We run bin-unloading stations in our own plants and maintain them with our own fitters.
We need a six-axis industrial robot arm on a floor pedestal, with a gripper, to lift parts out of bins.

1. Volume: 400 complete units a year.
2. Rated payload is 6 kg at the tool flange, gripper included. Rated reach is 1,403 mm from the swivel axis to the wrist centre.
3. Bin rims stand 800 mm above the floor, up to 1,100 mm from the pedestal's centre. Parts are gripped from straight above, up to 400 mm below the rim, and lifted 550 mm. Only what grips the part may go below the rim.
4. Parts weigh up to 2 kg and are 100 to 115 mm wide, with 60 mm free on each side. They may be squeezed with 80 N at most. No part may drop if a supply fails, and an empty grip must be reported.
5. Swivel range is at least 300°. The first three axes reach at least 150°/s, the last three 300°/s.
6. Repeatability is ±0.1 mm at the tool flange.
7. The unit weighs at most 400 kg and takes at most 650 × 650 mm of concrete floor.
8. Protection is IP54, indoors.
9. A separate drive cabinet supplies 200 V three-phase motor power, 4.2 kW in all, and 24 V. Compressed air is at 6 bar. The cabinet's cables must unplug at the arm.
10. The tool flange follows ISO 9409-1-40-4-M6.
11. With power off, the arm holds its pose. When power returns, it knows its position.
12. Our fitters must be able to renew the joints' grease and change any motor with the arm standing in its station.
13. The maker is a machine builder with machining, gear cutting, sheet metal, welding, painting and electronics assembly. It buys from foundries, forges, moulders, extruders, heat treaters and drive suppliers.

---

**Getting over an 800 mm rim**

The bin sets the height. I let the gripper hold a part 585 mm below the flange, and the flange sits 100 mm from the wrist centre. To grip 400 mm below the rim, the wrist centre stands at 400 + 685 = 1,085 mm above the floor. After the lift it is at 1,635 mm.

The arm is 590 mm from shoulder to elbow. From elbow to wrist it is 650 mm forward with a 130 mm offset, or 663 mm in a straight line. The shoulder lies 150 mm ahead of the swivel axis, so reach is 150 + 590 + 663 = 1,403 mm. The shoulder is 325 mm above the base's foot. With the foot on the floor, the lifted wrist would be 1,310 mm above the shoulder, and the arm only spans 1,253 mm. A 740 mm pedestal puts the shoulder at 1,065 mm. At full lift the arm then reaches 1,266 mm out from the swivel axis, against the 1,100 mm asked.

The pedestal is a welded 406.4 × 9.53 mm pipe with four ribs. The shoulder's peak torque of 1,380 N m tilts the pipe's top by ML/EI = 0.02 mrad, or 0.03 mm at full reach. A 168 × 7.1 mm pipe has a twentieth of the second moment of area and would give 0.56 mm, a swing that has to die out at every hard stop before the arm can place to 0.1 mm. I weld the top plate to a 100 mm ring of pipe and face it there, before this head joins the column. The mill then holds a short piece.

**Six drives and a long gripper**

I estimate 20 kg for the lower arm, 18 kg for the elbow, 10 kg for the forearm, 3 kg for the wrist and 4 kg for the gripper, plus the 2 kg part. Stretched out level, the shoulder holds 9.81 × (20×0.28 + 18×0.60 + 10×0.99 + 3×1.27 + 4×1.50 + 2×1.93) = 392 N m. The elbow holds about 120 N m.

- **Shoulder:** a 4.8 N m motor through a 121:1 cycloidal reducer gives 460 N m after losses. The reducer is rated at 600 N m.
- **Elbow:** a 2.4 N m motor at 121:1 gives 230 N m, with a 245 N m reducer.
- **Swivel:** the stretched arm has about 52 kg m² of inertia. Bringing it to 175°/s in 0.3 s takes 530 N m, against a 1,200 N m peak.

I consider driving the elbow from the turret through a parallel link. That takes motor and reducer 3 off the elbow: 7.6 kg × 9.81 × 0.59 m = 44 N m less at the shoulder. It also adds a rod and its bearings for the fitters to maintain. I have 68 N m in hand, so motor 3 stays on its joint.

At 400 a year, sand casting suits the hollow links: a pattern pays, a die does not. The castings have 1.5° draft and about 3 mm of stock on most machined faces. Base and turret are ductile iron, because they lie at or near the swivel axis. The links beyond the shoulder are A356. The lower arm's casting is about 11 kg; in iron it would be near 29 kg and add some 50 N m at the shoulder, leaving under 20 N m.

The wrist is the tight place. With the rods level, the part asks 2 × 9.81 × 0.685 = 13.4 N m at the bend axis, the gripper about 9.8 N m and the wrist itself about 0.5 N m, so 24 N m. A 150 W motor on an 80:1 strain wave set gives 26 N m. With the wrist bent square and the rods level, roll sees the same 24 N m and has 25 N m. Twist has 11 N m and sees little, since the load hangs near its axis.

Motors 5 and 6 could sit behind the elbow and drive through nested tubes, and no leads would have to follow the roll. But each tube would be some 600 mm long with its own bearings, and every roll would turn bend and twist too. I put both in the forearm, face to face on one gearbox. Together they weigh 1.5 kg and cost the elbow about 6 N m. Mitre gears turn the drive sideways, and a toothed belt on each side runs forward to the wrist. The penalty is that bending the wrist also turns the flange a little, which the controller must correct.

The swivel motor stands beside its axis and drives a hollow reducer through 22 and 81 teeth, 119.7:1 in all. Each gear's teeth are thinned by 0.08 mm. The 0.16 mm of play at the wheel becomes 0.085 mm at full reach, a large share of the allowance. On roll, half of the large gear's width is a separate gear, turned by four springs with 26 N m, to take up the play to the rated 25 N m. The tolerances of the springs and their pockets can use up that 1 N m, so I have to measure the torque on the first gears.

**Two rods into the bin**

A 15-size rail carries one rod through 40 mm, and the other rod is fixed. Moving both would need a second slide or a linkage; with one, the arm itself brings the fixed rod up to the part. The rubber tips open to 128 mm and close to 88 mm. With the fixed rod at a 100 mm part, the other takes 50 mm of the free space beside it.

A 20 mm cylinder has 236 mm² on its rod side, which gives 70 N at 3 bar. Lifting 2 kg at 1 g needs a friction coefficient of 0.28. The rods are 19.05 × 2.6 mm steel tubes that give 5 mm together under the grip. Solid rods would be stiffer but 1.2 kg heavier, and would take the bend axis from 24 to 29 N m, past its 26.

A check valve on the cylinder keeps the grip if the air fails. A proximity switch goes off 1 mm before the slide's end. With the rods' flex, that happens only with nothing wider than 94 mm between the tips.

**Leads through turning joints**

The harness rises through a 38 mm tube in the swivel axis. Between its two clamps, 840 mm lie loose, so 165° of swivel twists it by 196° a metre. From the turret on it runs outside in a conduit, with one loop for the shoulder and one for the elbow. The wrist leads pass through the spindle and lie in a loose coil, 910 mm for 180° of roll. The gripper's air tubes run in an outside hose, held on an arm beside the flange.

The cabinet's two cables plug into housings of different sizes, so they cannot be swapped. A board in the base keeps the encoder counts from a lithium cell, and every motor has a brake.

**Building and repairing it**

The pedestal is anchored first. The turret, reducer 1 and base go on as one unit, then motor 1, the lower arm, the elbow, and the forearm with its wrist. The gripper comes last. Motors 1 to 4 unplug and unscrew from outside, with the arm slung. Motors 4, 5 and 6 need the gripper slung too, as no brake holds the roll once motor 4 is out, or the wrist once the belts are off. For motors 5 and 6 the fitter removes the belts, two cartridges and the pillar that carries the leads' clip, slides the drive back 31 mm and lifts it through a hatch. That is the longest repair. The grease rooms have nipples and plugged outlets, with one nipple for the bend and twist reducers together. A closed gearhead on roll would have to come off behind motor 4 for its grease. I buy it with two threads in its barrel, between the elbow and motor 4, where a fitter reaches the nipple from the side, and the outlet's plug from the side too, through the gap above motor 3.

**Against the brief**

- **Volume:** the processes suit 400 a year.
- **Payload and reach:** 1,403 mm is met. 6 kg isn't shown yet, as it rests on my estimated masses. The bend axis has only 2 N m in hand and roll 1 N m, so the gripper must be weighed before release, with its cover on. If it asks more than they have, its body must get lighter still.
- **Bins:** met. The rods hang free for 461 mm above the grip, and reach at full lift is 1,266 mm. The lift needs about 83° of bend. At such steep bends the controller must limit the twist, so that the hose arm and its hose stay beside the forearm.
- **Parts:** opening, squeeze and side room met, with 128 mm for parts of up to 115 mm, 70 N of the 80 N allowed and 50 mm of the 60 mm free. The switch reports an empty grip. Friction and holding without air are to be tested.
- **Range and speed:** met by rating, with 330° of swivel, 175°/s or more on axes 1 to 3 and 330°/s or more on axes 4 to 6, against 300°, 150°/s and 300°/s. Axes 4 to 6 have no hard stops, only the controller's limits.
- **Repeatability:** to be tested, with the swivel gears as the first suspect. Before that I have to add the other joints' play to their 0.085 mm. If the sum is too much, the centre wheel must be split and sprung like the roll gear.
- **Mass and floor:** met, an estimated 349 kg of the 400 kg allowed, on 560 × 560 mm of the 650 × 650 mm.
- **IP54:** missed at the gripper, and to be tested on the arm. The gripper's slide is open and must get a cover that keeps dust and splashes off its rail. I still have to work out a seal that follows the slider through its 40 mm, and how to close the gaps round the switch and the air fittings. My 4 kg for the gripper is already all that a 2 kg part leaves, so the gripper's body must lose as much weight as the cover adds.
- **Supply and flange:** met. The drives are planned for 200 V and 4.2 kW, the brakes and the valve for 24 V. The air inlet and the valve take 6 bar, both cabinet cables unplug at the base, and the flange follows the standard.
- **Power off:** brakes and battery are provided; holding under load is to be tested.
- **Service:** met for the motors, with the slow wrist motors noted, and for the grease. The two grease threads may make the roll gearhead a special at a higher price, which I have to settle with its supplier before release.

The model that follows still shows the slide without its cover and the gripper's body not yet lightened. I won't release the arm for production until both changes are in.

design.py (build123d, millimetres) builds the pieces and their assembly, and ends with product, the parts list, where each made piece names the folder of its shop programs. Its other words: bodies: what moves as one, the first standing still; joins: how the copies of a body hold; joints: a tree, each at 0 in the pose drawn; stops: copies that meet at the end of a range; couples: gears, screws, belts and cables; cables: drawn only; order: each copy with the way it comes from, and how far; show: about six seconds of the product at work; stands: false if it is held, hung or bolted down; mounted: what a wall, door or bench holds; yearly: how many are made in a year; spec: the ratings, loads, sizes and flows of such a product; drives: what moves each axis; tools: tool points with their payload. Part 1 of 5:

FILE: design.py
"""Six-axis industrial arm, 6 kg at 1403 mm, on a welded pedestal, with a two-rod gripper and its hose."""

import math
from collections import namedtuple
from functools import cache

from build123d import *


# ---------------------------------------------------------------- axes
PEDESTAL_H = 740
SHOULDER_X, SHOULDER_Z = 150, 325  # axis 2, from axis 1 and the mounting face
LOWER_ARM, ELBOW_OFFSET, FOREARM, FLANGE = 590, 130, 650, 100
SWIVEL, SHOULDER, ELBOW, ROLL, BEND, TWIST = -119, -24, 12, 4, 100, -10
SHOULDER_RANGE, ELBOW_RANGE, OVERRUN = (-75, 135), (-170, 83), 2  # their padded stops stand so far beyond the ranges

# Each link's frame: x forward, y to the robot's left, z up when the arm stands at zero.
AT_BASE = Pos(0, 0, PEDESTAL_H)
AT_TURRET = AT_BASE * Rot(0, 0, SWIVEL)
AT_ARM = AT_TURRET * Pos(SHOULDER_X, 0, SHOULDER_Z) * Rot(0, SHOULDER, 0)
AT_ELBOW = AT_ARM * Pos(0, 0, LOWER_ARM) * Rot(0, ELBOW, 0)
AT_FOREARM = AT_ELBOW * Pos(0, 0, ELBOW_OFFSET) * Rot(ROLL, 0, 0)
AT_WRIST = AT_FOREARM * Pos(FOREARM, 0, 0) * Rot(0, BEND, 0)
AT_TOOL = AT_WRIST * Pos(FLANGE, 0, 0) * Rot(TWIST, 0, 0)

# ---------------------------------------------------------------- common sizes
X, Y, Z = Vector(1, 0, 0), Vector(0, 1, 0), Vector(0, 0, 1)
UP = (Align.CENTER, Align.CENTER, Align.MIN)
DOWN = (Align.CENTER, Align.CENTER, Align.MAX)
DRAFT = 1.5  # degrees, on all castings
SLOPE = math.tan(math.radians(DRAFT))
STOCK = 3  # left on cast faces for machining
END_MILL, FACE_MILL = 15.875, 63  # they set the corners of pockets and flats
PITCH = {3: 0.5, 4: 0.7, 5: 0.8, 6: 1, 8: 1.25, 10: 1.5, 12: 1.75, 16: 2}
CLEAR = {3: 3.4, 4: 4.5, 5: 5.5, 6: 6.6, 8: 9, 10: 11, 16: 18}
HEAD = {3: (5.5, 2.5), 4: (7, 3), 5: (8.5, 4), 6: (10, 5), 8: (13, 6), 10: (16, 8), 16: (24, 14)}  # ISO 4762: head, key
FOUR, SIX, EIGHT, TWELVE = (45, 135, 225, 315), range(30, 390, 60), range(0, 360, 45), range(15, 375, 30)
CARRIER_ANGLES = [group + step for group in (30, 150, 270) for step in (-21, 0, 21)]  # three groups between the cranks
CRANK_ANGLES, CARRIER_PIN = (90, 210, 330), 66
DOWEL_D, DOWEL_L = 6, 16  # one clocks each reducer's case and carrier, and the forearm's root
# A dowel beside a pilot or a round dowel is a diamond pin: its two lands clock the piece, and its flats leave the distance between the two free
PIN_LANDS, PIN_FIT = {3: 0.6, 6: 1, 10: 2.5}, 0.01  # width of a land by diameter; on the radius of the shank, and off that of the head
PIN_CLASSES = {3: "shank s6, head e7", 6: "shank r6, head f7", 10: "shank r6, head f7"}  # in an H7 hole the shank is 0.003 tight at the least
PAD_R, PAD_H = 16, 16  # a stop's dog is an M16 screw with a pad round its head
# A laminated shim preloads the bearings of axes 4, 5 and 6. Its seat leaves room for half of it, and it is peeled to the measured gap and one leaf more
SHIM_BOUGHT, SHIM_LEAF = 1.2, 0.025
SHIM_GAP = SHIM_BOUGHT / 2
SHIM_T = SHIM_GAP + SHIM_LEAF
Clip = namedtuple("Clip", "d width band liner reach screw arc")  # reach: from the bundle to the screw; arc: how far the rubber goes round
HARNESS_CLIP, LEAD_CLIP = Clip(35, 15, 1, 1.8, 27, 6, 308), Clip(10, 12, 0.8, 1.5, 13, 5, 285)  # DIN 3016 P-clips end the twisting lengths of axes 1 and 4

# ---------------------------------------------------------------- bought drives
Servo = namedtuple("Servo", "frame side length flange pilot spigot circle screw angles shaft reach key thread outlet grams name")  # outlet: the side that its sockets are turned to
MOTOR_130 = Servo("130", 130, 158, 12, 110, 4, 145, 8, FOUR, 22, 45, 6, 8, -1, 7200, "AC servo motor 130 frame, 200 V 1.5 kW, 4.8 N m, with shaft seal, 24 V brake, absolute encoder and thermal protector")
MOTOR_80 = Servo("80", 80, 150, 8, 70, 3, 90, 6, FOUR, 19, 35, 6, 5, 1, 3200, "AC servo motor 80 frame, 200 V 750 W, 2.4 N m, with shaft seal, 24 V brake, absolute encoder and thermal protector")
MOTOR_60 = Servo("60", 60, 112, 6, 50, 3, 70, 5, FOUR, 14, 28, 5, 0, 1, 1400, "AC servo motor 60 frame, 200 V 200 W, 0.64 N m, with shaft seal, 24 V brake, absolute encoder and thermal protector")
MOTOR_40 = Servo("40", 40, 98, 5, 30, 2.5, 46, 4, (45, 225), 8, 20, 2, 0, -1, 700, "AC servo motor 40 frame, 200 V 100 W, 0.32 N m, with shaft seal, 24 V brake, absolute encoder, thermal protector and flying leads")
MOTOR_40L = MOTOR_40._replace(frame="40L", length=110, grams=800, name="AC servo motor 40 frame, 200 V 150 W, 0.48 N m, with shaft seal, 24 V brake, absolute encoder, thermal protector and flying leads")
Round = namedtuple("Round", "name thread body length mount pitch grams poles")
ROUND_PLUGS = (Round("Power", 23, 26, 58, 20, 1.5, 110, "6-pole, 630 V 30 A"), Round("Encoder", 12, 15, 40, 16, 1.5, 25, "8-pole, screened, 30 V 2 A"))  # M23 and M12, of motors 1 to 4
VALVE_PLUG, TOOL_PLUG = Round("Valve", 12, 15, 40, 16, 1.5, 25, "5-pole, 60 V 4 A"), Round("Tool", 8, 11, 32, 10, 0.75, 10, "3-pole, 60 V 3 A")  # M12 and M8, IEC 61076-2

# Cycloidal reducers: heights count from the seat of the case's flange toward the output face.
Cycloid = namedtuple("Cycloid", "od body circle screw flange below top out carrier out_circle out_screw sleeve stem gap motor grams name")
REDUCER_2 = Cycloid(190, 160, 175, 8, 22, 30, 32, 40, 136, 112, 10, 34, 18, 60, MOTOR_130, 9300, "cycloidal reducer 190, 121 to 1, 600 N m, with main bearings and input gear")
REDUCER_3 = Cycloid(145, 124, 135, 6, 18, 24, 26, 34, 104, 86, 8, 30, 14, 68, MOTOR_80, 4400, "cycloidal reducer 145, 121 to 1, 245 N m, with main bearings and input gear")
REDUCER_1 = Cycloid(222, 182, 206, 8, 22, 16, 38, 44, 150, 126, 10, 56, 46, 0, MOTOR_130, 14600, "hollow cycloidal reducer 222, 32.5 to 1, 490 N m, with main bearings and input sleeve")
PILOT_CORD, PILOT_GROOVE, PILOT_GROOVE_W = 1.5, 1.2, 2.1  # an O-ring under the flange of each of motors 1 to 3, squeezed 20%
SLEEVE_FLANGE, SLEEVE_CIRCLE, SLEEVE_TOP = 84, 70, 50  # reducer 1's input sleeve, behind the seat
GREASE_WAY, GREASE_CIRCLE = 14, 84  # reducer 1's carrier is open toward its output face
GEARHEAD_PILOT, GEARHEAD_FLANGE, GEARHEAD_CIRCLE, GEARHEAD_OUT, GEARHEAD_BACK = 66, 90, 80, 34, 42  # axis 4
GEARHEAD_SPIGOT, GEARHEAD_OUT_CIRCLE, GEARHEAD_ANGLES = 20, 34, (60, 120, 240, 300)
GEARHEAD_NIPPLE, GEARHEAD_OUTLET = (-28, 0, -25), (0, -28, -25)  # for grease, in the barrel between its two flanges, at the open end of the flexspline
WAVE_OD, WAVE_W, WAVE_CIRCLE, WAVE_PD = 60, 6.5, 54, 43.18  # size 17 cup set, axes 5 and 6
WAVE_CUP, WAVE_HUB, WAVE_BOSS, WAVE_BORE, WAVE_BOSS_CIRCLE, WAVE_BOSS_T = 21.4, 11.1, 27.2, 11, 19, 3.5
WAVE_PIN, WAVE_PIN_L, WAVE_PIN_PROUD, WAVE_PIN_CIRCLE, WAVE_PIN_ANGLES = 3, 12, 3, 21, (0, 180)  # the cup's boss takes six M5 and two dowels
WAVE_PIN_SHANK = 3.5  # the rest of such a dowel is its diamond head

MODULE = 2  # spur gears
PINION_TEETH, WHEEL_TEETH, DRIVE_TEETH, ROLL_TEETH = 22, 81, 30, 48
BACKLASH = 0.08
SWIVEL_CENTRES = MODULE * (PINION_TEETH + WHEEL_TEETH) / 2
MESH_CLOSED, MESH_TRAVEL = 0.1, 0.4  # the gearhead goes in with the roll pair's mesh open; a jack screw moves it to the end of its seat, which winds the split gear off its stop
ROLL_CENTRES = MODULE * (DRIVE_TEETH + ROLL_TEETH) / 2 - MESH_CLOSED


# ---------------------------------------------------------------- helpers
def seat(way, spot=(0, 0, 0), turn=0):
    """The place at spot whose z points along way."""
    return Location(Plane(origin=spot, x_dir=Y if abs(way.X) > 0.9 else X, z_dir=way)) * Rot(0, 0, turn)


def ring(way, centre, circle, angles):
    """Points of a bolt circle."""
    return [(seat(way, centre, angle) * Pos(circle / 2, 0, 0)).position for angle in angles]


def moved(spots, by):
    return [Vector(spot) + by for spot in spots]


def rounded(plane, points):
    """A closed sketch through points; a third number rounds that corner."""
    with BuildSketch() as outline:
        with BuildLine():
            Polyline(*[point[:2] for point in points], close=True)
        make_face()
        for u, v, radius in (point for point in points if len(point) == 3):
            fillet(outline.vertices().sort_by_distance((u, v, 0))[0], radius)
    return plane * outline.face()


def chamfered(points):
    """The corners of a turned profile (radius, z); a third number chamfers that corner."""
    corners = []
    for k, point in enumerate(points):
        here = Vector(*point[:2])
        if len(point) == 3:
            corners += [tuple(here + (Vector(*points[n % len(points)][:2]) - here).normalized() * point[2])[:2] for n in (k - 1, k + 1)]
        else:
            corners.append(point)
    return corners


def spun(points, way=Z, centre=(0, 0, 0)):
    """A body of revolution about way, from (radius, height) points as for rounded()."""
    with BuildPart() as body:
        revolve(rounded(Plane.XZ, points), axis=Axis.Z)
    return body.part.moved(seat(way, centre))


def drafted(face, way, *lengths):
    """A face on the parting, drawn out with draft; each length is (distance along way, radius of the end's edge)."""
    with BuildPart() as body:
        for distance, _ in lengths:
            extrude(face, amount=abs(distance), dir=way * math.copysign(1, distance), taper=DRAFT)
        for distance, radius in lengths:
            if radius:
                fillet(body.faces().sort_by(Axis((0, 0, 0), way * distance))[-1].edges(), radius)
    return body.part


def roofed(way, pull, low, high, reach=200):
    """All between low and high along way on the parting, with draft both ways along the pull."""
    lean = reach * SLOPE
    outline = [(high, 0), (high - lean, reach), (low + lean, reach), (low, 0), (low + lean, -reach), (high - lean, -reach)]
    with BuildPart() as slab:
        extrude(rounded(Plane(origin=(0, 0, 0), x_dir=way, z_dir=way.cross(pull)), outline), amount=800, both=True)
    return slab.part


def creases(part):
    """The sharp inside edges of a solid."""
    sides = {}
    for face in part.faces():
        for edge in face.edges():
            sides.setdefault(edge, []).append(face)
    normals = {edge: [face.normal_at(edge @ 0.5) for face in faces] for edge, faces in sides.items() if len(faces) == 2}
    return [edge for edge, (a, b) in normals.items() if a.dot(b) < 0.95 and all(part.is_inside(edge @ 0.5 + (a - b).normalized() * s) for s in (-0.3, 0.3))]


def oblong(plane, u0, u1, v0, v1, radius):
    return rounded(plane, [(u0, v0, radius), (u1, v0, radius), (u1, v1, radius), (u0, v1, radius)])


# A machined feature: its spots lie on the finished face, and way points out of the metal.
Cut = namedtuple("Cut", "kind way spots d depth above cored lead size", defaults=(0, 0, 0, None))


def flat(way, centre, width, height, above, cutter=FACE_MILL):
    """A milled flat, pocket or window with its floor at centre."""
    return Cut("flat", way, [Vector(centre)], cutter, 0, above, size=(width, height))


def recess(way, spots, d, depth, above=0, cored=0, island=None):
    """A milled counterbore or spot face; with an island, a ring."""
    return Cut("recess", way, [Vector(s) for s in spots], d, depth, above, cored, size=island)


def bored(way, spot, d, depth, cored=0, lead=0.5):
    """An H7 seat with its lead-in; without depth, only the lead-in of a seat that is bored from the other side."""
    return Cut("bore", way, [Vector(spot)], d, depth or 2 * lead, 0, cored, lead, size=depth)


def sealed_seat(way, spot, motor):
    """The seat of a motor's pilot, with the groove of its O-ring in the mouth."""
    return [recess(way, [spot], motor.pilot + 2 * PILOT_GROOVE_W, PILOT_GROOVE), bored(way, Vector(spot) - way * PILOT_GROOVE, motor.pilot, motor.spigot + 1.5 - PILOT_GROOVE, lead=0.3)]


def drilled(way, spots, d, depth):
    return Cut("drill", way, [Vector(s) for s in spots], d, depth)


def reamed(way, spots, d, depth):
    return Cut("ream", way, [Vector(s) for s in spots], d, depth)


def tapped(way, spots, d, depth, pitch=None):
    return Cut("tap", way, [Vector(s) for s in spots], d, depth, size=pitch or PITCH[d])


def dowel_hole(way, spots, length=DOWEL_L, d=DOWEL_D):
    return reamed(way, spots, d, length / 2)


def case_pin(c, way, centre):
    """Where the dowel of a reducer's case stands, between two of its screws."""
    return ring(way, centre, c.circle, [22.5 if c is REDUCER_1 else 0])


def clip_height(clip):
    """From a P-clip's foot to the middle of its bundle."""
    return clip.d / 2 + clip.liner + clip.band


def zero_hole(way, spot):
    """One of a pair across an axis: the two pins of the mastering gauge enter both when the axis stands at zero."""
    return reamed(way, [spot], 4, 7)


def tap_drill(cut):
    """Diameter and depth of the hole under a thread."""
    return math.ceil(round(cut.d - cut.size, 2) * 10) / 10, cut.depth + 2.5 * cut.size


def machine(cuts):
    """Cuts these features into the part that is being built."""
    for cut in cuts:
        r = cut.d / 2
        if cut.kind == "flat":
            w, h = cut.size
            extrude(oblong(Plane(seat(cut.way, cut.spots[0])), -w / 2, w / 2, -h / 2, h / 2, r), amount=cut.above, dir=cut.way, mode=Mode.SUBTRACT)
            continue
        top = cut.above or (0.5 if cut.kind in ("drill", "tap", "ream") else 0)
        mouth = [(r + cut.lead, 0), (r, -cut.lead)] if cut.lead else [(r, top)]
        floor = [(r, -cut.depth), (0, -cut.depth)]
        if cut.kind == "tap":
            core, deep = tap_drill(cut)
            floor = [(r, -cut.depth), (core / 2, -cut.depth), (core / 2, -deep), (0, -deep)]
        island = cut.size / 2 if cut.kind == "recess" and cut.size else 0
        hole = spun([(island, top), *mouth, *floor[:-1], (island, floor[-1][1])])
        with Locations(*[seat(cut.way, spot) for spot in cut.spots]):
            add(hole, mode=Mode.SUBTRACT)


# ---------------------------------------------------------------- base
FOOT_W, FOOT_H, FOOT_HOLES = 340, 25, 300
DRUM_R, DRUM_H, NECK_R, BASE_H = 163, 100, 141, 149
WELL_R, DECK_Z, DECK_UNDER, BASE_MOUTH, DECK_HOLE = 126, 70, 52, 148, 27
BOX_BACK, BOX_HALF, BOX_H = -290, 112, 140
BATTERY_FACE, BATTERY_Z = -171, 60
STOP_R, STOP_Z, STOP_HALF = 168, 166, 15
TUBE_SEAL, TUBE_SEAL_W = 62, 8  # keeps the grease of axis 1 out of the base
SUMP_AT, SUMP_D, SUMP_DEPTH, GUTTER_DEPTH = Vector(48, 26, DECK_Z), 26, 14, 6  # a gutter under reducer 1 gathers the old grease in a sump
SUMP_DRAIN, SUMP_PLUG = Vector(DRUM_R - 8, SUMP_AT.Y, DECK_Z - 10), 12  # a drilling in a rib leads it out to an M12 x 1.5 plug
CLAMP_PITCH = 56
FOOT_PIN, FOOT_PIN_L = 10, 24  # a round dowel and a diamond pin locate the foot on the pedestal
CASE_1_Z = DECK_Z + REDUCER_1.out
FOOT_SPOTS = [(sx * FOOT_HOLES / 2, sy * FOOT_HOLES / 2, FOOT_H) for sx in (-1, 1) for sy in (-1, 1)]
JACK_AT = 114
JACK_SPOTS = [(sx * JACK_AT, sy * FOOT_HOLES / 2, FOOT_H) for sx in (-1, 1) for sy in (-1, 1)]
FOOT_PINS = [(side * FOOT_HOLES / 2, -side * JACK_AT, 0) for side in (-1, 1)]
CARRIER_1_PIN = ring(-Z, (0, 0, DECK_Z), REDUCER_1.out_circle, [CARRIER_PIN])
CARRIER_1_SPOTS = ring(-Z, (0, 0, DECK_UNDER), REDUCER_1.out_circle, CARRIER_ANGLES)
PLATE_Z = 72
PLATE_SPOTS = [(BOX_BACK, y, PLATE_Z + z) for y in (-88, 0, 88) for z in (-52, 52)]
BATTERY_SPOTS = [(x, BATTERY_FACE, BATTERY_Z + z) for x in (-49, 49) for z in (-31, 31)]
BASE_CUTS = [
    flat(-Z, (-60, 0, 0), 620, 380, STOCK + 1),
    *[flat(-Z, (0, side * 174, 14), 144, 34, 14, END_MILL) for side in (-1, 1)],  # reliefs between the pads
    recess(-Z, CARRIER_1_SPOTS, 18, 0, above=5),
    drilled(-Z, CARRIER_1_SPOTS, CLEAR[10], 24),
    reamed(-Z, FOOT_PINS, FOOT_PIN, FOOT_PIN_L / 2 + 1),
    recess(Z, [(0, 0, DECK_Z + 4)], 172, 0, above=5, cored=56),
    bored(Z, (0, 0, DECK_Z + 4), REDUCER_1.carrier, 4, cored=56),
    bored(Z, (0, 0, DECK_Z), TUBE_SEAL, TUBE_SEAL_W, cored=54),
    recess(Z, [(0, 0, DECK_Z)], GREASE_CIRCLE + GREASE_WAY, GUTTER_DEPTH, island=GREASE_CIRCLE - GREASE_WAY),
    recess(Z, [SUMP_AT], SUMP_D, SUMP_DEPTH),
    recess(X, [SUMP_DRAIN], 21, 0, above=7),
    tapped(X, [SUMP_DRAIN], SUMP_PLUG, 15, pitch=1.5),
    drilled(X, [SUMP_DRAIN], SUMP_PLUG - 1.5, SUMP_DRAIN.X - SUMP_AT.X - 10),
    dowel_hole(Z, CARRIER_1_PIN),
    drilled(-Z, moved(FOOT_SPOTS, -Z * FOOT_H), CLEAR[16], FOOT_H + 4),
    tapped(-Z, moved(JACK_SPOTS, -Z * FOOT_H), 10, FOOT_H + 6),
    recess(Z, FOOT_SPOTS, 34, 0, above=4),
    recess(Z, JACK_SPOTS, 19, 0, above=4),
    flat(-X, (BOX_BACK, 0, BOX_H / 2), 380, 190, 7),
    flat(-X, (BOX_BACK + 14, 0, PLATE_Z), 160, 88, 14, END_MILL),  # window for the plugs
    tapped(-X, PLATE_SPOTS, 5, 14),
    flat(-Y, (0, BATTERY_FACE, 50), 270, 150, 5),
    flat(-Y, (0, BATTERY_FACE + 32, BATTERY_Z), 88, 58, 32, END_MILL),  # window for the battery board
    tapped(-Y, BATTERY_SPOTS, 4, 8),
    zero_hole(-Y, (0, -NECK_R - 0.5, BASE_H - 12)),
]


@cache
def base_skin():
    floor = Plane.XY.offset(-STOCK)
    with BuildPart() as skin:
        add(spun([(0, -STOCK), (DRUM_R, -STOCK), (DRUM_R - 3, DRUM_H, 14), (NECK_R + 1, DRUM_H + 14, 14), (NECK_R, BASE_H, 4), (0, BASE_H)]))
        add(drafted(oblong(floor, -FOOT_W / 2, FOOT_W / 2, -FOOT_W / 2, FOOT_W / 2, 20), Z, (FOOT_H + STOCK + 2, 3)))
        add(drafted(oblong(floor, BOX_BACK - 5.5, -60, -BOX_HALF, BOX_HALF, 12), Z, (BOX_H + STOCK, 7)))  # connector box
        add(drafted(oblong(floor, -60, 60, BATTERY_FACE - 4, -100, 6), Z, (DRUM_H + 2 * STOCK, 4)))  # battery pad
        add(drafted(oblong(Plane.XY.offset(BOX_H - 4), -STOP_R - 20, -STOP_R + 20, -STOP_HALF, STOP_HALF, 6), Z, (STOP_Z - BOX_H - 2, 3)))  # swivel stop
        add(spun([(0, DECK_Z + 7), (82, DECK_Z + 7, 2), (84, DECK_Z, 3), (WELL_R - 3, DECK_Z, 6), (WELL_R, BASE_H + 5), (0, BASE_H + 5)]), mode=Mode.SUBTRACT)
        fillet(creases(skin.part), 3)
    return skin.part


@cache
def base_room():
    """What the core leaves free: the underside, a ring round the reducer's well, and the connector box."""
    with BuildPart() as box_room:
        add(drafted(oblong(Plane.XY.offset(9), BOX_BACK + 9, -80, -BOX_HALF + 9, BOX_HALF - 9, 10), Z, (BOX_H - 18, 6)))
        with Locations((0, 0, DECK_Z - 12)):
            Cylinder(WELL_R + 9, BOX_H, align=UP, mode=Mode.SUBTRACT)
    with BuildPart() as room:
        add(spun([(0, -STOCK - 1), (BASE_MOUTH, -STOCK - 1), (BASE_MOUTH - 1, 22, 5), (152, 32, 5), (150.5, DRUM_H - 6, 6), (WELL_R + 8, DRUM_H + 2, 5), (WELL_R + 5, DECK_Z - 11, 10),
                  (88, DECK_Z - 11, 6), (80, DECK_UNDER - 2, 6), (DECK_HOLE + 1, DECK_UNDER - 2, 5), (DECK_HOLE, DECK_Z + 8), (0, DECK_Z + 8)]))
        add(box_room.part)
        rib = oblong(Plane.YZ.offset(SUMP_AT.X), SUMP_AT.Y - 12, SUMP_AT.Y + 12, SUMP_DRAIN.Z - 11, SUMP_DRAIN.Z + 11, 8)  # carries the drain
        extrude(rib, amount=DRUM_R - SUMP_AT.X, dir=X, mode=Mode.SUBTRACT)
    return room.part


def make_base():
    with BuildPart() as base:
        add(base_skin())
        add(base_room(), mode=Mode.SUBTRACT)
        machine(BASE_CUTS)
    return base.part


# ---------------------------------------------------------------- turret
TURRET_R, SKIRT_R, DISC_TOP, TURRET_TOP = 140, 121, 199, 209
SHOULDER_R, SHOULDER_FACE, CASE_2_Y = 117, 4, -10
MOTOR_2_Y = CASE_2_Y - REDUCER_2.gap
SWIVEL_CORE, TUBE_CORE, SHOULDER_CORE = 88, 18, 78  # radii
MOTOR_1_ANGLE = 245
MOTOR_1_AT = ring(Z, (0, 0, TURRET_TOP), 2 * SWIVEL_CENTRES, [MOTOR_1_ANGLE])[0]
CLIP_WELL = 16  # the harness's clip lies so deep in the deck, on top of the cable tube
TUBE_D, TUBE_BORE, TUBE_COLLAR, TUBE_SEAT, TUBE_TOP = 42, 38.1, 50, 13, TURRET_TOP - CLIP_WELL  # the tube is pressed in from below
ANGLE_W, ANGLE_T, ANGLE_L = 19.05, 4.76, 44  # the angle that the clip hangs on
ANGLE_AT = Vector(-18, clip_height(HARNESS_CLIP), TURRET_TOP + ANGLE_T)
ANGLE_HOLES, TURRET_CLIP_AT = [(x, 13, 0) for x in (-15, 15)], Vector(-HARNESS_CLIP.reach, ANGLE_AT.Y, TUBE_TOP + 9)
JUNCTION_L, JUNCTION_W, JUNCTION_H = 110, 90, 56
JUNCTION_HOLES = [(-47, -37, 0), (-47, 37, 0), (47, 37, 0), (0, -37, 0)]  # the fourth post makes way for the cable tube
TURRET_JUNCTION = Pos(-29, 18, TURRET_TOP)
CASE_1_SPOTS = ring(-Z, (0, 0, CASE_1_Z), REDUCER_1.circle, EIGHT)
CASE_2_SPOTS = ring(Y, (SHOULDER_X, CASE_2_Y, SHOULDER_Z), REDUCER_2.circle, TWELVE)
MOTOR_1_SPOTS = ring(Z, MOTOR_1_AT, MOTOR_130.circle, FOUR)
MOTOR_2_SPOTS = ring(-Y, (SHOULDER_X, MOTOR_2_Y, SHOULDER_Z), MOTOR_130.circle, FOUR)
NIPPLE_1, NIPPLE_2 = (-100, 52, TURRET_TOP), (SHOULDER_X, -44, SHOULDER_Z + SHOULDER_R - 3)
PORT_2_WAY, PORT_2_THREAD = X.rotate(Axis.Y, 32), 12  # a flush plug low on the front of the shoulder opens into its grease room
PORT_2 = Vector(SHOULDER_X, -43, SHOULDER_Z) + PORT_2_WAY * (SHOULDER_R - 0.8)
DOG_AT, EARTH_1 = (STOP_R, -11, STOP_Z), (-66, -3, TURRET_TOP)
DRAIN_1, DRAIN_2 = (0, TURRET_R - 3, DISC_TOP - 27), (SHOULDER_X, MOTOR_2_Y, SHOULDER_Z - 90)  # grease outlets
DECK_EDGE = -166
CASE_1_PIN, CASE_2_PIN = case_pin(REDUCER_1, -Z, (0, 0, CASE_1_Z)), case_pin(REDUCER_2, Y, (SHOULDER_X, CASE_2_Y, SHOULDER_Z))
# The lower arm's dog meets a cast lug in front of the shoulder and a block behind it
DOG_2_R, BLOCK_W, BLOCK_L, BLOCK_HOLES = 137, 25.4, 45, (10, 32)
BLOCK_AT = Vector(SHOULDER_X - SHOULDER_R + 2.5, -9, SHOULDER_Z + DOG_2_R * math.cos(math.radians(SHOULDER_RANGE[0] - OVERRUN)) - PAD_R - BLOCK_L)
BLOCK_SPOTS = [BLOCK_AT + z * Z for z in BLOCK_HOLES]
TURRET_CUTS = [
    recess(-Z, [(0, 0, CASE_1_Z)], 2 * SKIRT_R + 4, 0, above=6.5, cored=172),
    bored(-Z, (0, 0, CASE_1_Z), REDUCER_1.body, 22, cored=172, lead=1),
    recess(-Z, [(0, 0, TUBE_TOP - TUBE_SEAT)], TUBE_COLLAR + 10, 0, above=STOCK, cored=2 * TUBE_CORE),
    bored(-Z, (0, 0, TUBE_TOP - TUBE_SEAT), TUBE_D, TUBE_SEAT + 1, cored=2 * TUBE_CORE),
    tapped(-Z, CASE_1_SPOTS, 8, 16),
    dowel_hole(-Z, CASE_1_PIN),
    recess(-Z, [DOG_AT], 40, 0, above=8),
    tapped(-Z, [DOG_AT], 16, 23),
    flat(Z, BLOCK_AT - 10 * X, 20, 46, BLOCK_L + 18, END_MILL),  # its wall is the block's seat
    flat(Z, (-50, -42, TURRET_TOP), 154, 264, 10, END_MILL),
    *sealed_seat(Z, MOTOR_1_AT, MOTOR_130),
    recess(Z, [MOTOR_1_AT - 5 * Z], 54, MOTOR_130.reach - 3),  # room of the pinion
    recess(Z, [MOTOR_1_AT - (MOTOR_130.reach + 2) * Z], 31, 6.5),
    recess(Z, [(0, 0, TURRET_TOP)], TUBE_D + 1, CLIP_WELL, cored=2 * TUBE_CORE),  # it leaves the junction cover a land of 4.5 at the least
    flat(Z, (ANGLE_AT.X, ANGLE_AT.Y - 5, TUBE_TOP), ANGLE_L + 16, 23, CLIP_WELL, END_MILL),
    tapped(Z, moved(ANGLE_HOLES, ANGLE_AT - ANGLE_T * Z), 5, 10),
    tapped(Z, MOTOR_1_SPOTS, 8, 16),
    tapped(Z, [(TURRET_JUNCTION * Pos(spot)).position for spot in JUNCTION_HOLES], 5, 10),
    tapped(Z, [EARTH_1], 4, 8),
    tapped(Z, [NIPPLE_1], 6, 8),
    drilled(Z, [NIPPLE_1], 5, 31),
    recess(Z, [NIPPLE_2], 17, 0, above=5),
    tapped(Z, [NIPPLE_2], 6, 14),
    recess(Y, [(SHOULDER_X, SHOULDER_FACE, SHOULDER_Z)], REDUCER_2.od + 6, SHOULDER_FACE - CASE_2_Y, above=1, cored=152),
    bored(Y, (SHOULDER_X, CASE_2_Y, SHOULDER_Z), REDUCER_2.body, 28, cored=152, lead=1),
    tapped(Y, CASE_2_SPOTS, 8, 16),
    dowel_hole(Y, CASE_2_PIN),
    recess(Y, [DRAIN_1], 19, 0, above=4),
    tapped(Y, [DRAIN_1], 10, 12, pitch=1),
    recess(-Y, [(SHOULDER_X, MOTOR_2_Y, SHOULDER_Z)], 204, 0, above=STOCK + 1),
    *sealed_seat(-Y, (SHOULDER_X, MOTOR_2_Y, SHOULDER_Z), MOTOR_130),
    recess(-Y, [(SHOULDER_X, MOTOR_2_Y + 5, SHOULDER_Z)], 42, 15),
    tapped(-Y, MOTOR_2_SPOTS, 8, 10),
    tapped(-Y, [DRAIN_2], 10, 21, pitch=1),
    tapped(PORT_2_WAY, [PORT_2], PORT_2_THREAD, 16, pitch=1.5),
    tapped(-X, BLOCK_SPOTS, 8, 11.5),
    zero_hole(-Y, (0, DECK_EDGE, DISC_TOP - 9)),
    zero_hole(X, (SHOULDER_X + SHOULDER_R, -6, SHOULDER_Z)),
]


def shoulder_outline(radius, back, front, low):
    """The shoulder's barrel and the neck that carries it, seen along axis 2."""
    lean = math.radians(38)
    touch = (SHOULDER_X + radius * math.sin(lean), SHOULDER_Z - radius * math.cos(lean))
    with BuildSketch() as outline:
        with BuildLine():
            arc = ThreePointArc((SHOULDER_X - radius, SHOULDER_Z), (SHOULDER_X, SHOULDER_Z + radius), touch)
            FilletPolyline(touch, (touch[0] - (touch[1] - low) / math.tan(lean), low), (back, low), arc @ 0, radius=front)
        make_face()
    return Plane.XZ * outline.face()


@cache
def turret_skin():
    with BuildPart() as skin:
        add(spun([(0, CASE_1_Z - 6), (SKIRT_R, CASE_1_Z - 6), (SKIRT_R, BASE_H + 2, 3), (TURRET_R, BASE_H + 8, 4), (TURRET_R, DISC_TOP - 11, 10), (100, DISC_TOP + 1), (0, DISC_TOP + 1)]))
        add(roofed(Z, Y, CASE_1_Z - 5.5, DISC_TOP), mode=Mode.INTERSECT)
        add(drafted(shoulder_outline(SHOULDER_R, SHOULDER_X - SHOULDER_R, 16, BASE_H + 10), Y, (MOTOR_2_Y - 2, 12), (SHOULDER_FACE, 0)))
        add(drafted(oblong(Plane.XZ, -116, 45, DISC_TOP - 29, TURRET_TOP + 7, 9), Y, (DECK_EDGE, 4), (72, 4)))  # deck for motor 1 and the junction cover
        fillet(creases(skin.part), 3)
        add(drafted(oblong(Plane.XZ, 110, STOP_R + 20, STOP_Z - STOCK, DISC_TOP + 9, 8), Y, (-26, 6), (SHOULDER_FACE - 0.5, 0)))  # lug of the swivel stop
        forward = Plane(seat(Y, (SHOULDER_X, 0, SHOULDER_Z), SHOULDER_RANGE[1] + OVERRUN - 90))
        add(drafted(oblong(forward, SHOULDER_R - 13, DOG_2_R + 14, PAD_R, PAD_R + 28, 6), Y, (-26, 5), (SHOULDER_FACE - 0.5, 0)))  # lug of the shoulder stop
    return skin.part


@cache
def turret_rooms():
    """The grease rooms of axes 1 and 2."""
    boss = TUBE_TOP - TUBE_SEAT - STOCK
    swivel = spun([(0, CASE_1_Z - 8), (SWIVEL_CORE, CASE_1_Z - 8), (SWIVEL_CORE, CASE_1_Z + 18, 2), (93, CASE_1_Z + 22, 2), (93, BASE_H + 6, 5), (128, BASE_H + 15, 5), (128, DISC_TOP - 19, 5),
                   (TUBE_COLLAR / 2 + 3.5, DISC_TOP - 12, 2), (TUBE_COLLAR / 2 + 3, boss), (TUBE_CORE, boss), (TUBE_CORE, TURRET_TOP + 9), (0, TURRET_TOP + 9)])
    with BuildPart() as shoulder:
        add(drafted(shoulder_outline(SHOULDER_R - 13, SHOULDER_X - SHOULDER_R + 13, 16, DISC_TOP - 3).moved(Pos(0, CASE_2_Y - 24, 0)), Y, (-18, 6), (26, 5)))
        add(spun([(0, CASE_2_Y - 24), (SHOULDER_R - 9, CASE_2_Y - 24, 5), (SHOULDER_R - 9, 0), (0, 0)], Y, (SHOULDER_X, 0, SHOULDER_Z)), mode=Mode.SUBTRACT)
        add(spun([(0, -40), (SHOULDER_CORE - 2, -40), (SHOULDER_CORE, SHOULDER_FACE + 1), (0, SHOULDER_FACE + 1)], Y, (SHOULDER_X, 0, SHOULDER_Z)))
    return swivel, shoulder.part


def make_turret():
    with BuildPart() as turret:
        add(turret_skin())
        for room in turret_rooms():
            add(room, mode=Mode.SUBTRACT)
        machine(TURRET_CUTS)
    return turret.part


# ---------------------------------------------------------------- lower arm
ARM_PARTING, ARM_WALL = 90, 8
HUB_2_R, HUB_3_R, HUB_3_MOUTH = 119, 82, 150
HUB_2_IN, HUB_2_OUT, HUB_3_IN, HUB_3_OUT = 8, 112, 68, 148
CASE_3_Y = 48
CARRIER_2_Y, CARRIER_3_Y = CASE_2_Y + REDUCER_2.out, CASE_3_Y + REDUCER_3.out
WEB_2_Y, WEB_3_Y = CARRIER_2_Y + 20, CARRIER_3_Y + 16
ARM_FRONT, ARM_BACK = ((72, 150, 110), (50, 380, 700), (52, 490, 110)), ((-58, 490, 110), (-50, 380, 700), (-68, 160, 110))  # x, z, radius
ARM_INNER = ((HUB_2_IN, 112, 70), (44, 172, 90), (HUB_3_IN, 365, 300))  # y, z, radius
ARM_OUTER = ((HUB_3_OUT, 490, 400), (HUB_2_OUT, 140, 400))
RING_BOSS = (0, 98, -50)
CLAMP_PADS = [(30, 124, 150), (0, 145, 430)]
CORE_WINDOWS, WINDOW_R, CORE_PLUG, RECESS_R = [(0, 52, 250), (0, HUB_3_IN, 430)], 23, 48, 96
CARRIER_2_SPOTS = ring(Y, (0, WEB_2_Y, 0), REDUCER_2.out_circle, CARRIER_ANGLES)
CARRIER_3_SPOTS = ring(Y, (0, WEB_3_Y, LOWER_ARM), REDUCER_3.out_circle, CARRIER_ANGLES)
NIPPLE_3 = (0, WEB_3_Y, LOWER_ARM)
CARRIER_2_PIN = ring(Y, (0, CARRIER_2_Y, 0), REDUCER_2.out_circle, [CARRIER_PIN])
CARRIER_3_PIN = ring(Y, (0, CARRIER_3_Y, LOWER_ARM), REDUCER_3.out_circle, [CARRIER_PIN])
DOG_2_AT, DOG_3_R = (0, HUB_2_IN + 2, DOG_2_R), 112
FLANK_PLUG = Vector(51, 120, 460)  # blanks a thread for the user's cable clamp
ARM_CUTS = [
    recess(-Y, [(0, CARRIER_2_Y - 5, 0)], 190, 0, above=4),
    bored(-Y, (0, CARRIER_2_Y - 5, 0), REDUCER_2.carrier, 5, lead=1),
    recess(-Y, [(0, CARRIER_3_Y - 5, LOWER_ARM)], HUB_3_MOUTH, 0, above=11),
    bored(-Y, (0, CARRIER_3_Y - 5, LOWER_ARM), REDUCER_3.carrier, 5, lead=1),
    *[bored(-Y, Vector(spot) - 3 * Y, CORE_PLUG, 17, cored=2 * WINDOW_R - 4, lead=0) for spot in CORE_WINDOWS],
    dowel_hole(-Y, CARRIER_2_PIN),
    dowel_hole(-Y, CARRIER_3_PIN),
    recess(-Y, [DOG_2_AT], 42, 0, above=4),
    tapped(-Y, [DOG_2_AT], 16, 23),
    recess(Y, CARRIER_2_SPOTS, 19, 0, above=4),
    drilled(Y, CARRIER_2_SPOTS, CLEAR[10], 21),
    recess(Y, [(0, WEB_3_Y, LOWER_ARM)], 104, 0, above=4),
    drilled(Y, CARRIER_3_SPOTS, CLEAR[8], 17),
    tapped(Y, [NIPPLE_3], 6, 18),
    recess(Y, [Vector(RING_BOSS) - 14 * Y], 19, 0, above=4),
    tapped(Y, [Vector(RING_BOSS) - 14 * Y], 10, 10, pitch=1),
    drilled(Y, [Vector(RING_BOSS) - 26 * Y], 8, RING_BOSS[1] - 25 - CARRIER_2_Y),  # grease outlet of axis 2
    *[flat(Y, pad, 100, 48, 5, END_MILL) for pad in CLAMP_PADS],
    *[tapped(Y, ring(Y, pad, CLAMP_PITCH, (0, 180)), 6, 12) for pad in CLAMP_PADS],
    tapped(X, [FLANK_PLUG], 8, 11),
    zero_hole(X, (HUB_2_R - (ARM_PARTING - 22) * SLOPE, 22, 0)),
    zero_hole(-X, (-HUB_3_R, ARM_PARTING - 4, LOWER_ARM)),
]


def tangent(point, centre, radius, side):
    """Where a line from point touches a circle."""
    dx, dz = point[0] - centre[0], point[1] - centre[1]
    angle = math.atan2(dz, dx) + side * math.acos(radius / math.hypot(dx, dz))
    return centre[0] + radius * math.cos(angle), centre[1] + radius * math.sin(angle)


def waisted(low, high, front, back):
    """Two round ends (u, v, radius) joined by flanks through rounded corners."""
    ends = [tangent(front[0], low, low[2], -1), tangent(front[-1], high, high[2], 1), tangent(back[0], high, high[2], -1), tangent(back[-1], low, low[2], 1)]
    beyond = (Vector(*high[:2]) - Vector(*low[:2])).normalized()
    with BuildSketch() as outline:
        with BuildLine():
            Polyline(ends[0], *[p[:2] for p in front], ends[1])
            ThreePointArc(ends[1], Vector(*high[:2]) + beyond * high[2], ends[2])
            Polyline(ends[2], *[p[:2] for p in back], ends[3])
            ThreePointArc(ends[3], Vector(*low[:2]) - beyond * low[2], ends[0])
        make_face()
        for u, v, radius in (*front, *back):
            fillet(outline.vertices().sort_by_distance((u, v, 0))[0], radius)
    return outline.face()


def arm_body(wall, radius):
    """The arm's side outline, drawn both ways from the parting and cut to its cranked front outline; with wall, the room inside."""
    side = waisted((0, 0, HUB_2_R - wall), (0, LOWER_ARM, HUB_3_R - wall), [(x - wall, z, r) for x, z, r in ARM_FRONT], [(x + wall, z, r) for x, z, r in ARM_BACK])
    front = [(HUB_2_IN + wall, -200), *[(y + wall, z, r) for y, z, r in ARM_INNER], (HUB_3_IN + wall, 750),
             (HUB_3_OUT - wall, 750), *[(y - wall, z, r) for y, z, r in ARM_OUTER], (HUB_2_OUT - wall, -200)]
    with BuildPart() as body:
        add(drafted(Plane.XZ.offset(-ARM_PARTING) * side, Y, (-100, 0), (80, 0)))
        extrude(rounded(Plane.YZ, front), amount=200, both=True, mode=Mode.INTERSECT)
        faces = [f for f in body.faces() if abs(f.normal_at().Y) > 0.6]
        edges = [e for f in faces for e in f.edges()]
        fillet([e for e in edges if sum(e.is_same(other) for other in edges) == 1], radius)
    return body.part


def arm_ears():
    """The two ears under the upper hub that the elbow's dog meets."""
    reach = (ELBOW_RANGE[1] - ELBOW_RANGE[0]) / 2 + OVERRUN
    corners = [(HUB_3_R - 14, PAD_R, ()), (DOG_3_R + 12, PAD_R, (5,)), (DOG_3_R + 12, PAD_R + 14, (10,)), (DOG_3_R + 8, 48, ())]  # along the dog's radius, across it
    half = [((seat(Y, (0, 0, LOWER_ARM), reach - 90) * Pos(u, v)).position, radius) for u, v, radius in corners]
    outline = [(p.X, p.Z, *radius) for p, radius in half] + [(-p.X, p.Z, *radius) for p, radius in half[::-1]]
    return drafted(rounded(Plane.XZ.offset(-ARM_PARTING), outline), Y, (HUB_3_IN - ARM_PARTING, 0), (4, 3))


@cache
def arm_skin():
    with BuildPart() as skin:
        add(arm_body(0, 9))
        add(spun([(0, WEB_3_Y + 2), (60, WEB_3_Y + 2, 7), (64, HUB_3_OUT + 4), (0, HUB_3_OUT + 4)], Y, (0, 0, LOWER_ARM)), mode=Mode.SUBTRACT)
        add(spun([(0, 0), (100, 0), (99, CARRIER_2_Y - 7.5, 3), (0, CARRIER_2_Y - 7.5)], Y), mode=Mode.SUBTRACT)  # room for the reducer's case
        for x, y, z in CLAMP_PADS:
            add(drafted(oblong(Plane.XZ.offset(20 - y), x - 38, x + 38, z - 15, z + 15, 8), Y, (22, 0)))
        fillet(creases(skin.part), 4)
        add(arm_ears())
        add(spun([(0, HUB_2_IN), (18.5, HUB_2_IN), (19.5, 40), (0, 40)], Y, (0, 0, DOG_2_R)))  # boss of the shoulder's dog
    return skin.part


@cache
def arm_recess():
    """The cored recess for the shoulder screws, with the ring boss of the grease outlet in it."""
    top = RING_BOSS[1]
    with BuildPart() as room:
        add(spun([(0, WEB_2_Y + 2), (RECESS_R - 6, WEB_2_Y + 2, 12), (RECESS_R, HUB_2_OUT), (RECESS_R, HUB_2_OUT + 4), (0, HUB_2_OUT + 4)], Y))
        add(spun([(0, WEB_2_Y), (26, WEB_2_Y), (24.5, top, 2), (18, top, 2), (16, top - 12, 3), (0, top - 12)], Y, (RING_BOSS[0], 0, RING_BOSS[2])), mode=Mode.SUBTRACT)
    return room.part


@cache
def arm_room():
    """The cored beam; plugs shut the core's two windows in its inner face."""
    with BuildPart() as room:
        add(arm_body(ARM_WALL, 6))
        for z, radius in ((0, 108), (LOWER_ARM, 84)):
            with Locations(seat(Y, (0, 0, z))):
                Cylinder(radius + 6, 400, mode=Mode.SUBTRACT)
        for x, y, z in CLAMP_PADS:
            add(drafted(oblong(Plane.XZ.offset(-y), x - 70, x + 70, z - 13, z + 13, 8), Y, (-19, 4)), mode=Mode.SUBTRACT)
        add(spun([(0, 0), (18, 0), (17, 42, 5), (0, 42)], Y, (0, 0, DOG_2_R)), mode=Mode.SUBTRACT)
        for _, _, z in CORE_WINDOWS:
            add(spun([(0, 30), (WINDOW_R - 2, 30), (WINDOW_R, ARM_PARTING), (0, ARM_PARTING)], Y, (0, 0, z)))
    return room.part


def make_lower_arm():
    with BuildPart() as arm:
        add(arm_skin())
        add(arm_recess(), mode=Mode.SUBTRACT)
        add(arm_room(), mode=Mode.SUBTRACT)
        machine(ARM_CUTS)
    return arm.part


# ---------------------------------------------------------------- elbow housing
BARREL_R, BARREL_Y = 83, 62
HEAD_FRONT, HEAD_BACK, HEAD_LEFT, HEAD_RIGHT, HEAD_BELOW, HEAD_ABOVE = 90, -50, 64, -28, 67, 73
LOBE_BACK, LOBE_R = 15, 49
BARREL_CORE, HEAD_CORE, GEAR_ROOM, GEAR_WALL = 59.5, 47, 53, 4.5
BULKHEAD_BACK, BULKHEAD_FRONT, GEAR_SEAL, GEAR_SEAL_W = 30, 41.5, 52, 7  # the wall between the roll gears' grease and the cables
WEB_LOW, WEB_LEFT = -45, 40
MOTOR_3_Y = CASE_3_Y - REDUCER_3.gap
NOSE_PILOT, NOSE_CIRCLE, NOSE_ANGLES = 102, 118, [22.5 + a for a in EIGHT]
HEAD_TOP = ELBOW_OFFSET + HEAD_ABOVE - 3
GEARHEAD_AT = Vector(LOBE_BACK, -ROLL_CENTRES, ELBOW_OFFSET)
ELBOW_JUNCTION = seat(-X, (HEAD_BACK, 17, ELBOW_OFFSET), -90)
HARNESS_AT, PORT_THREAD, PORT_BOSS = Vector(58, HEAD_LEFT + 12, ELBOW_OFFSET + 38), 32, 24
HOLDER_AT, HOLDER_PITCH = Vector(66, 0, HEAD_TOP), 40
SIDE_AT, SIDE_L, SIDE_W = Vector(-12, HEAD_LEFT - 2, ELBOW_OFFSET), 62, 70  # the black cover over the hand hole of the cable room
SIDE_HOLES = [(x, y, 0) for x in (-25, 25) for y in (-29, 29)]
DOG_3_AT = ring(Y, (0, HEAD_LEFT + 2, 0), 2 * DOG_3_R, [-sum(ELBOW_RANGE) / 2 - 90])[0]
CASE_3_PIN = case_pin(REDUCER_3, Y, (0, CASE_3_Y, 0))
NIPPLE_4, DRAIN_4 = (56, -ROLL_CENTRES, ELBOW_OFFSET + LOBE_R - 2), (HEAD_FRONT, -ROLL_CENTRES, ELBOW_OFFSET - 26)
MESH_JACK, JACK_L = GEARHEAD_AT + Vector(7, 2 - LOBE_R, 0), 20
CASE_3_SPOTS = ring(Y, (0, CASE_3_Y, 0), REDUCER_3.circle, TWELVE)
MOTOR_3_SPOTS = ring(-Y, (0, MOTOR_3_Y, 0), MOTOR_80.circle, FOUR)
NOSE_SPOTS = ring(X, (HEAD_FRONT, 0, ELBOW_OFFSET), NOSE_CIRCLE, NOSE_ANGLES)
GEARHEAD_SPOTS = ring(-X, GEARHEAD_AT - MESH_TRAVEL / 2 * Y, GEARHEAD_CIRCLE, GEARHEAD_ANGLES)
EARTH_3 = (HEAD_BACK, 17, ELBOW_OFFSET - 42)
DRAIN_3 = (0, MOTOR_3_Y, -50)  # grease outlet
ELBOW_CLIP_AT = Vector(SIDE_AT.X, -clip_height(LEAD_CLIP), ELBOW_OFFSET + 7)  # the screw of the wrist leads' clip faces the hand hole
VALVE_OUTLET, TOOL_OUTLET = Vector(-20, HEAD_RIGHT + 2, ELBOW_OFFSET + 48), Vector(-8, -2, HEAD_TOP + 1)  # the harness ends in a socket for the valve and one for the gripper
SHELF_SPOTS = [(HEAD_FRONT, y, WEB_LOW + 20) for y in (-6, 24)]

ELBOW_CUTS = [
    recess(Y, [(0, BARREL_Y, 0)], REDUCER_3.od + 4, BARREL_Y - CASE_3_Y, above=4, cored=116),
    bored(Y, (0, CASE_3_Y, 0), REDUCER_3.body, 26, cored=116, lead=1),
    tapped(Y, CASE_3_SPOTS, 6, 14),
    dowel_hole(Y, CASE_3_PIN),
    recess(Y, [HARNESS_AT], 2 * PORT_BOSS + 2, 0, above=3),
    tapped(Y, [HARNESS_AT], PORT_THREAD, 13, pitch=1.5),
    recess(Y, [DOG_3_AT], 34, 0, above=3),
    tapped(Y, [DOG_3_AT], 16, 23),
    flat(Y, SIDE_AT, SIDE_L + 4, SIDE_W + 4, 3, END_MILL),
    flat(Y, SIDE_AT - 16 * Y, 36, 46, 16, END_MILL),
    tapped(Y, [(seat(Y, SIDE_AT) * Pos(spot)).position for spot in SIDE_HOLES], 4, 9),
    zero_hole(Y, (HEAD_FRONT - 9, HEAD_LEFT, ELBOW_OFFSET)),
    tapped(Y, [ELBOW_CLIP_AT], LEAD_CLIP.screw, 10),
    recess(-Y, [VALVE_OUTLET], 25, 0, above=3),
    tapped(-Y, [VALVE_OUTLET], VALVE_PLUG.mount, 11, pitch=VALVE_PLUG.pitch),
    recess(-Y, [MESH_JACK], 20, 0, above=3),
    tapped(-Y, [MESH_JACK], 6, 17),
    recess(-Y, [(0, MOTOR_3_Y, 0)], 116, 0, above=5),
    *sealed_seat(-Y, (0, MOTOR_3_Y, 0), MOTOR_80),
    recess(-Y, [(0, MOTOR_3_Y + 4, 0)], 38, 15),
    tapped(-Y, MOTOR_3_SPOTS, 6, 10),
    tapped(-Y, [DRAIN_3], 10, 20, pitch=1),
    flat(X, (HEAD_FRONT, -30, 75), 350, 290, 7),
    bored(X, (HEAD_FRONT, 0, ELBOW_OFFSET), NOSE_PILOT, 20, cored=94, lead=1),
    recess(X, [(BULKHEAD_FRONT, 0, ELBOW_OFFSET)], GEAR_SEAL + 12, 0, above=3, cored=42),
    bored(X, (BULKHEAD_FRONT, 0, ELBOW_OFFSET), GEAR_SEAL, GEAR_SEAL_W, cored=42),
    tapped(X, [DRAIN_4], 10, 18, pitch=1),
    tapped(X, NOSE_SPOTS, 5, 12),
    tapped(X, SHELF_SPOTS, 6, 14),
    flat(-X, (HEAD_BACK, 18, ELBOW_OFFSET + 10), 124, 140, 6, END_MILL),
    tapped(-X, [(ELBOW_JUNCTION * Pos(spot)).position for spot in JUNCTION_HOLES], 5, 10),
    tapped(-X, [EARTH_3], 4, 8),
    recess(-X, [GEARHEAD_AT], GEARHEAD_FLANGE + 2, 0, above=7),
    *[bored(-X, GEARHEAD_AT - out * Y, GEARHEAD_PILOT, 18) for out in (0, MESH_TRAVEL)],  # oblong, for entering the mesh
    tapped(-X, GEARHEAD_SPOTS, 5, 10),
    zero_hole(-X, (1 - BARREL_R, CASE_3_Y - 8, 0)),
    flat(Z, HOLDER_AT, 44, 70, 5, END_MILL),
    tapped(Z, ring(Z, HOLDER_AT, HOLDER_PITCH, (90, 270)), 5, 10),
    recess(Z, [TOOL_OUTLET], 19, 0, above=3),
    tapped(Z, [TOOL_OUTLET], TOOL_PLUG.mount, 9, pitch=TOOL_PLUG.pitch),
    recess(Z, [NIPPLE_4], 17, 0, above=4),
    tapped(Z, [NIPPLE_4], 6, 12),
]


def lobe(radius, start, back, front):
    """The side room of drive 4: a half round on flanks that lean for draft, between two faces that lean likewise."""
    with BuildSketch(Plane.YZ) as outline:
        with BuildLine():
            arc = ThreePointArc((-ROLL_CENTRES, ELBOW_OFFSET + radius), (-ROLL_CENTRES - radius, ELBOW_OFFSET), (-ROLL_CENTRES, ELBOW_OFFSET - radius))
            Polyline(arc @ 1, (start, ELBOW_OFFSET - radius - 4), (start, ELBOW_OFFSET + radius + 4), arc @ 0)
        make_face()
    far = 140
    with BuildPart() as body:
        extrude(outline.sketch, amount=far, both=True)
        extrude(rounded(Plane.XY, [(back, 0), (back + far * SLOPE, -far), (front - far * SLOPE, -far), (front, 0)]), amount=300, both=True, mode=Mode.INTERSECT)
    return body.part


@cache
def elbow_skin():
    top, low, front = ELBOW_OFFSET + HEAD_ABOVE, ELBOW_OFFSET - HEAD_BELOW, HEAD_FRONT + 5.5
    with BuildPart() as head:
        add(drafted(oblong(Plane.XZ, HEAD_BACK - 4, front, low, top, 7), Y, (HEAD_RIGHT, 0), (HEAD_LEFT, 0)))
        fillet(head.faces().sort_by(Axis.Y)[-1].edges(), 5)
        fillet(head.faces().sort_by(Axis.Y)[0].edges(), 5)
    with BuildPart() as skin:
        add(head.part)
        add(spun([(0, MOTOR_3_Y - STOCK), (BARREL_R - 0.7, MOTOR_3_Y - STOCK, 8), (BARREL_R, 0), (BARREL_R - 1.7, BARREL_Y, 2), (0, BARREL_Y)], Y))
        add(drafted(rounded(Plane.XZ, [(0, WEB_LOW, 8), (front - 0.5, WEB_LOW, 8), (front - 0.5, low + 20, 8), (0, low + 20, 8)]), Y, (MOTOR_3_Y - 2, 4), (WEB_LEFT, 4)))
        add(lobe(LOBE_R, -10, LOBE_BACK - 5.5, front - 0.3))
        fillet(creases(skin.part), 2)
        for spot, radius in ((HARNESS_AT, PORT_BOSS), (DOG_3_AT, 15)):
            add(spun([(0, HEAD_LEFT - 8 - spot.Y), (radius, HEAD_LEFT - 8 - spot.Y), (radius - 0.6, 2), (0, 2)], Y, spot))
    return skin.part


def elbow_window(back):
    """The opening under the junction cover, run out to back."""
    return drafted(oblong(Plane.XZ, back, HEAD_BACK + 24, ELBOW_OFFSET - 34, ELBOW_OFFSET + 38, 7), Y, (HEAD_RIGHT + 12, 5), (HEAD_LEFT - 16, 5))


@cache
def elbow_rooms():
    """The reducer's room; and the closed room of the roll gears, with the cable room behind it and a channel round it to the conduit's port."""
    barrel = spun([(0, MOTOR_3_Y + 17), (64, MOTOR_3_Y + 17, 5), (64, CASE_3_Y - 27, 2), (BARREL_CORE - 1.5, CASE_3_Y - 23, 2), (BARREL_CORE, BARREL_Y + 1), (0, BARREL_Y + 1)], Y)
    axis, roof, floor, bore = (0, 0, ELBOW_OFFSET), HEAD_ABOVE - 8, BULKHEAD_FRONT + 1.5, GEAR_SEAL / 2 - 4
    with BuildPart() as channel:
        extrude(oblong(Plane.YZ.offset(BULKHEAD_BACK - 14), 26, HEAD_LEFT - 7, ELBOW_OFFSET + 22, ELBOW_OFFSET + roof - 0.5, 5), amount=HARNESS_AT.X + 24 - BULKHEAD_BACK)
        add(spun([(0, -36), (PORT_BOSS - 7, -36), (PORT_BOSS - 7, -8, 3), (0, -8)], Y, HARNESS_AT))
        add(spun([(0, BULKHEAD_BACK), (GEAR_ROOM + GEAR_WALL, BULKHEAD_BACK, 4), (GEAR_ROOM + GEAR_WALL, HEAD_FRONT), (0, HEAD_FRONT)], X, axis), mode=Mode.SUBTRACT)
    with BuildPart() as head:
        add(spun([(0, BULKHEAD_BACK - 2), (bore, BULKHEAD_BACK - 2), (bore, floor), (GEAR_ROOM, floor, 3), (GEAR_ROOM, HEAD_FRONT - 18, 3), (HEAD_CORE, HEAD_FRONT - 18),
                  (HEAD_CORE, HEAD_FRONT + 7), (0, HEAD_FRONT + 7)], X, axis))
        add(lobe(LOBE_R - 11, -36, LOBE_BACK + 12, HEAD_FRONT - 14))
        add(drafted(oblong(Plane.XZ, HEAD_BACK + 14, BULKHEAD_BACK + 1, ELBOW_OFFSET - 39, ELBOW_OFFSET + roof + 1, 8), Y, (HEAD_RIGHT + 9, 5), (HEAD_LEFT - 9, 5)))
        add(channel.part)
        add(elbow_window(HEAD_BACK - 14))
        x, y, z = ELBOW_CLIP_AT
        add(drafted(oblong(Plane.XZ.offset(-HEAD_RIGHT), x - 10, x + 10, z - LEAD_CLIP.reach - 6, z + 9, 5), Y, (y - HEAD_RIGHT, 1)), mode=Mode.SUBTRACT)  # boss of the clip
    return barrel, head.part


def make_elbow_housing():
    with BuildPart() as housing:
        add(elbow_skin())
        for room in elbow_rooms():
            add(room, mode=Mode.SUBTRACT)
        machine(ELBOW_CUTS)
    return housing.part


# ---------------------------------------------------------------- forearm
ROOT_X, ROOT_D, ROOT_PILOT, ROOT_CIRCLE = 156, 106, 78, 92
BELT_PITCH, BELT_TEETH, PULLEY_TEETH = 3, 170, 24
BELT_CENTRES = BELT_PITCH * (BELT_TEETH - PULLEY_TEETH) / 2 - 0.4  # an idler takes up the rest
IDLER_AT, IDLER_THROW = Vector(550, 20.5, 0), 4.5  # on each cheek; the eccentric stands in the middle of its range
GEARBOX_X = FOREARM - BELT_CENTRES
GEARBOX_L, GEARBOX_W, GEARBOX_H = 62, 60, 42
CHEEK_IN, CHEEK_OUT, CHEEK_R = 46.5, 56, 52
CARTRIDGE_D, CARTRIDGE_CIRCLE, TRUNNION_D, TRUNNION_CIRCLE = 35, 44, 65, 75
SERVICE_Z = 46
TUBE_ROWS = [(170, 46, 46, 2), (210, 45, 45, 2), (330, 44, 44, 2), (380, 46, 44, 2.3), (440, 52, 44, 3.4), (500, 53, 45, 4), (560, 53, 47, 4.5), (620, 53, 47, 4.5)]  # x, half width, half height, fullness
ROOM_ROWS = [(146, 37, 37, 2), (210, 37, 37, 2), (330, 37, 37, 2), (380, 39, 37, 2.3), (440, 44, 37, 3.4), (500, 45, 38, 4), (540, 45, 39, 4.3), (580, 45, 39, 4.5)]
THROAT = [(578, 0), (568, 22), (550, 42), (544, 60)]  # x, z: the fork's floor clears the wrist at full bend
COVER_SPOTS = [(x, 0, side * z) for x, z in ((588, 33), (492, 23)) for side in (-1, 1)]
GEARBOX_HOLES = [(x, y, 0) for x in (-20, 20) for y in (-24, 24)]
HATCH = [(255, 24), (340, 24), (362, 34), (533, 34)]  # x, half width: motors 5 and 6 slide back with their gearbox and lift out through it
HATCH_LAND, HATCH_SLIDE = 10, 31
POST_AT, POST_H = Vector(275, 0, -30), 45  # a pillar under the hatch carries the wrist leads' second clip
SERVICE_SPOTS = [(x, side * (half + 4), SERVICE_Z) for row, half in (((264, 324), HATCH[0][1]), (range(378, 523, 48), HATCH[-1][1])) for x in row for side in (-1, 1)]
ROOT_SPOTS, ROOT_PIN = ring(-X, (ROOT_X, 0, 0), ROOT_CIRCLE, NOSE_ANGLES), ring(X, (ROOT_X, 0, 0), ROOT_CIRCLE, [90])
CHEEKS = [seat(way, way * CHEEK_OUT) for way in (-Y, Y)]
IDLER_SPOTS = [(cheek * Pos(IDLER_AT - IDLER_THROW * X)).position for cheek in CHEEKS]
CARTRIDGES = [(-Y, GEARBOX_X), (Y, GEARBOX_X), (Y, FOREARM)]
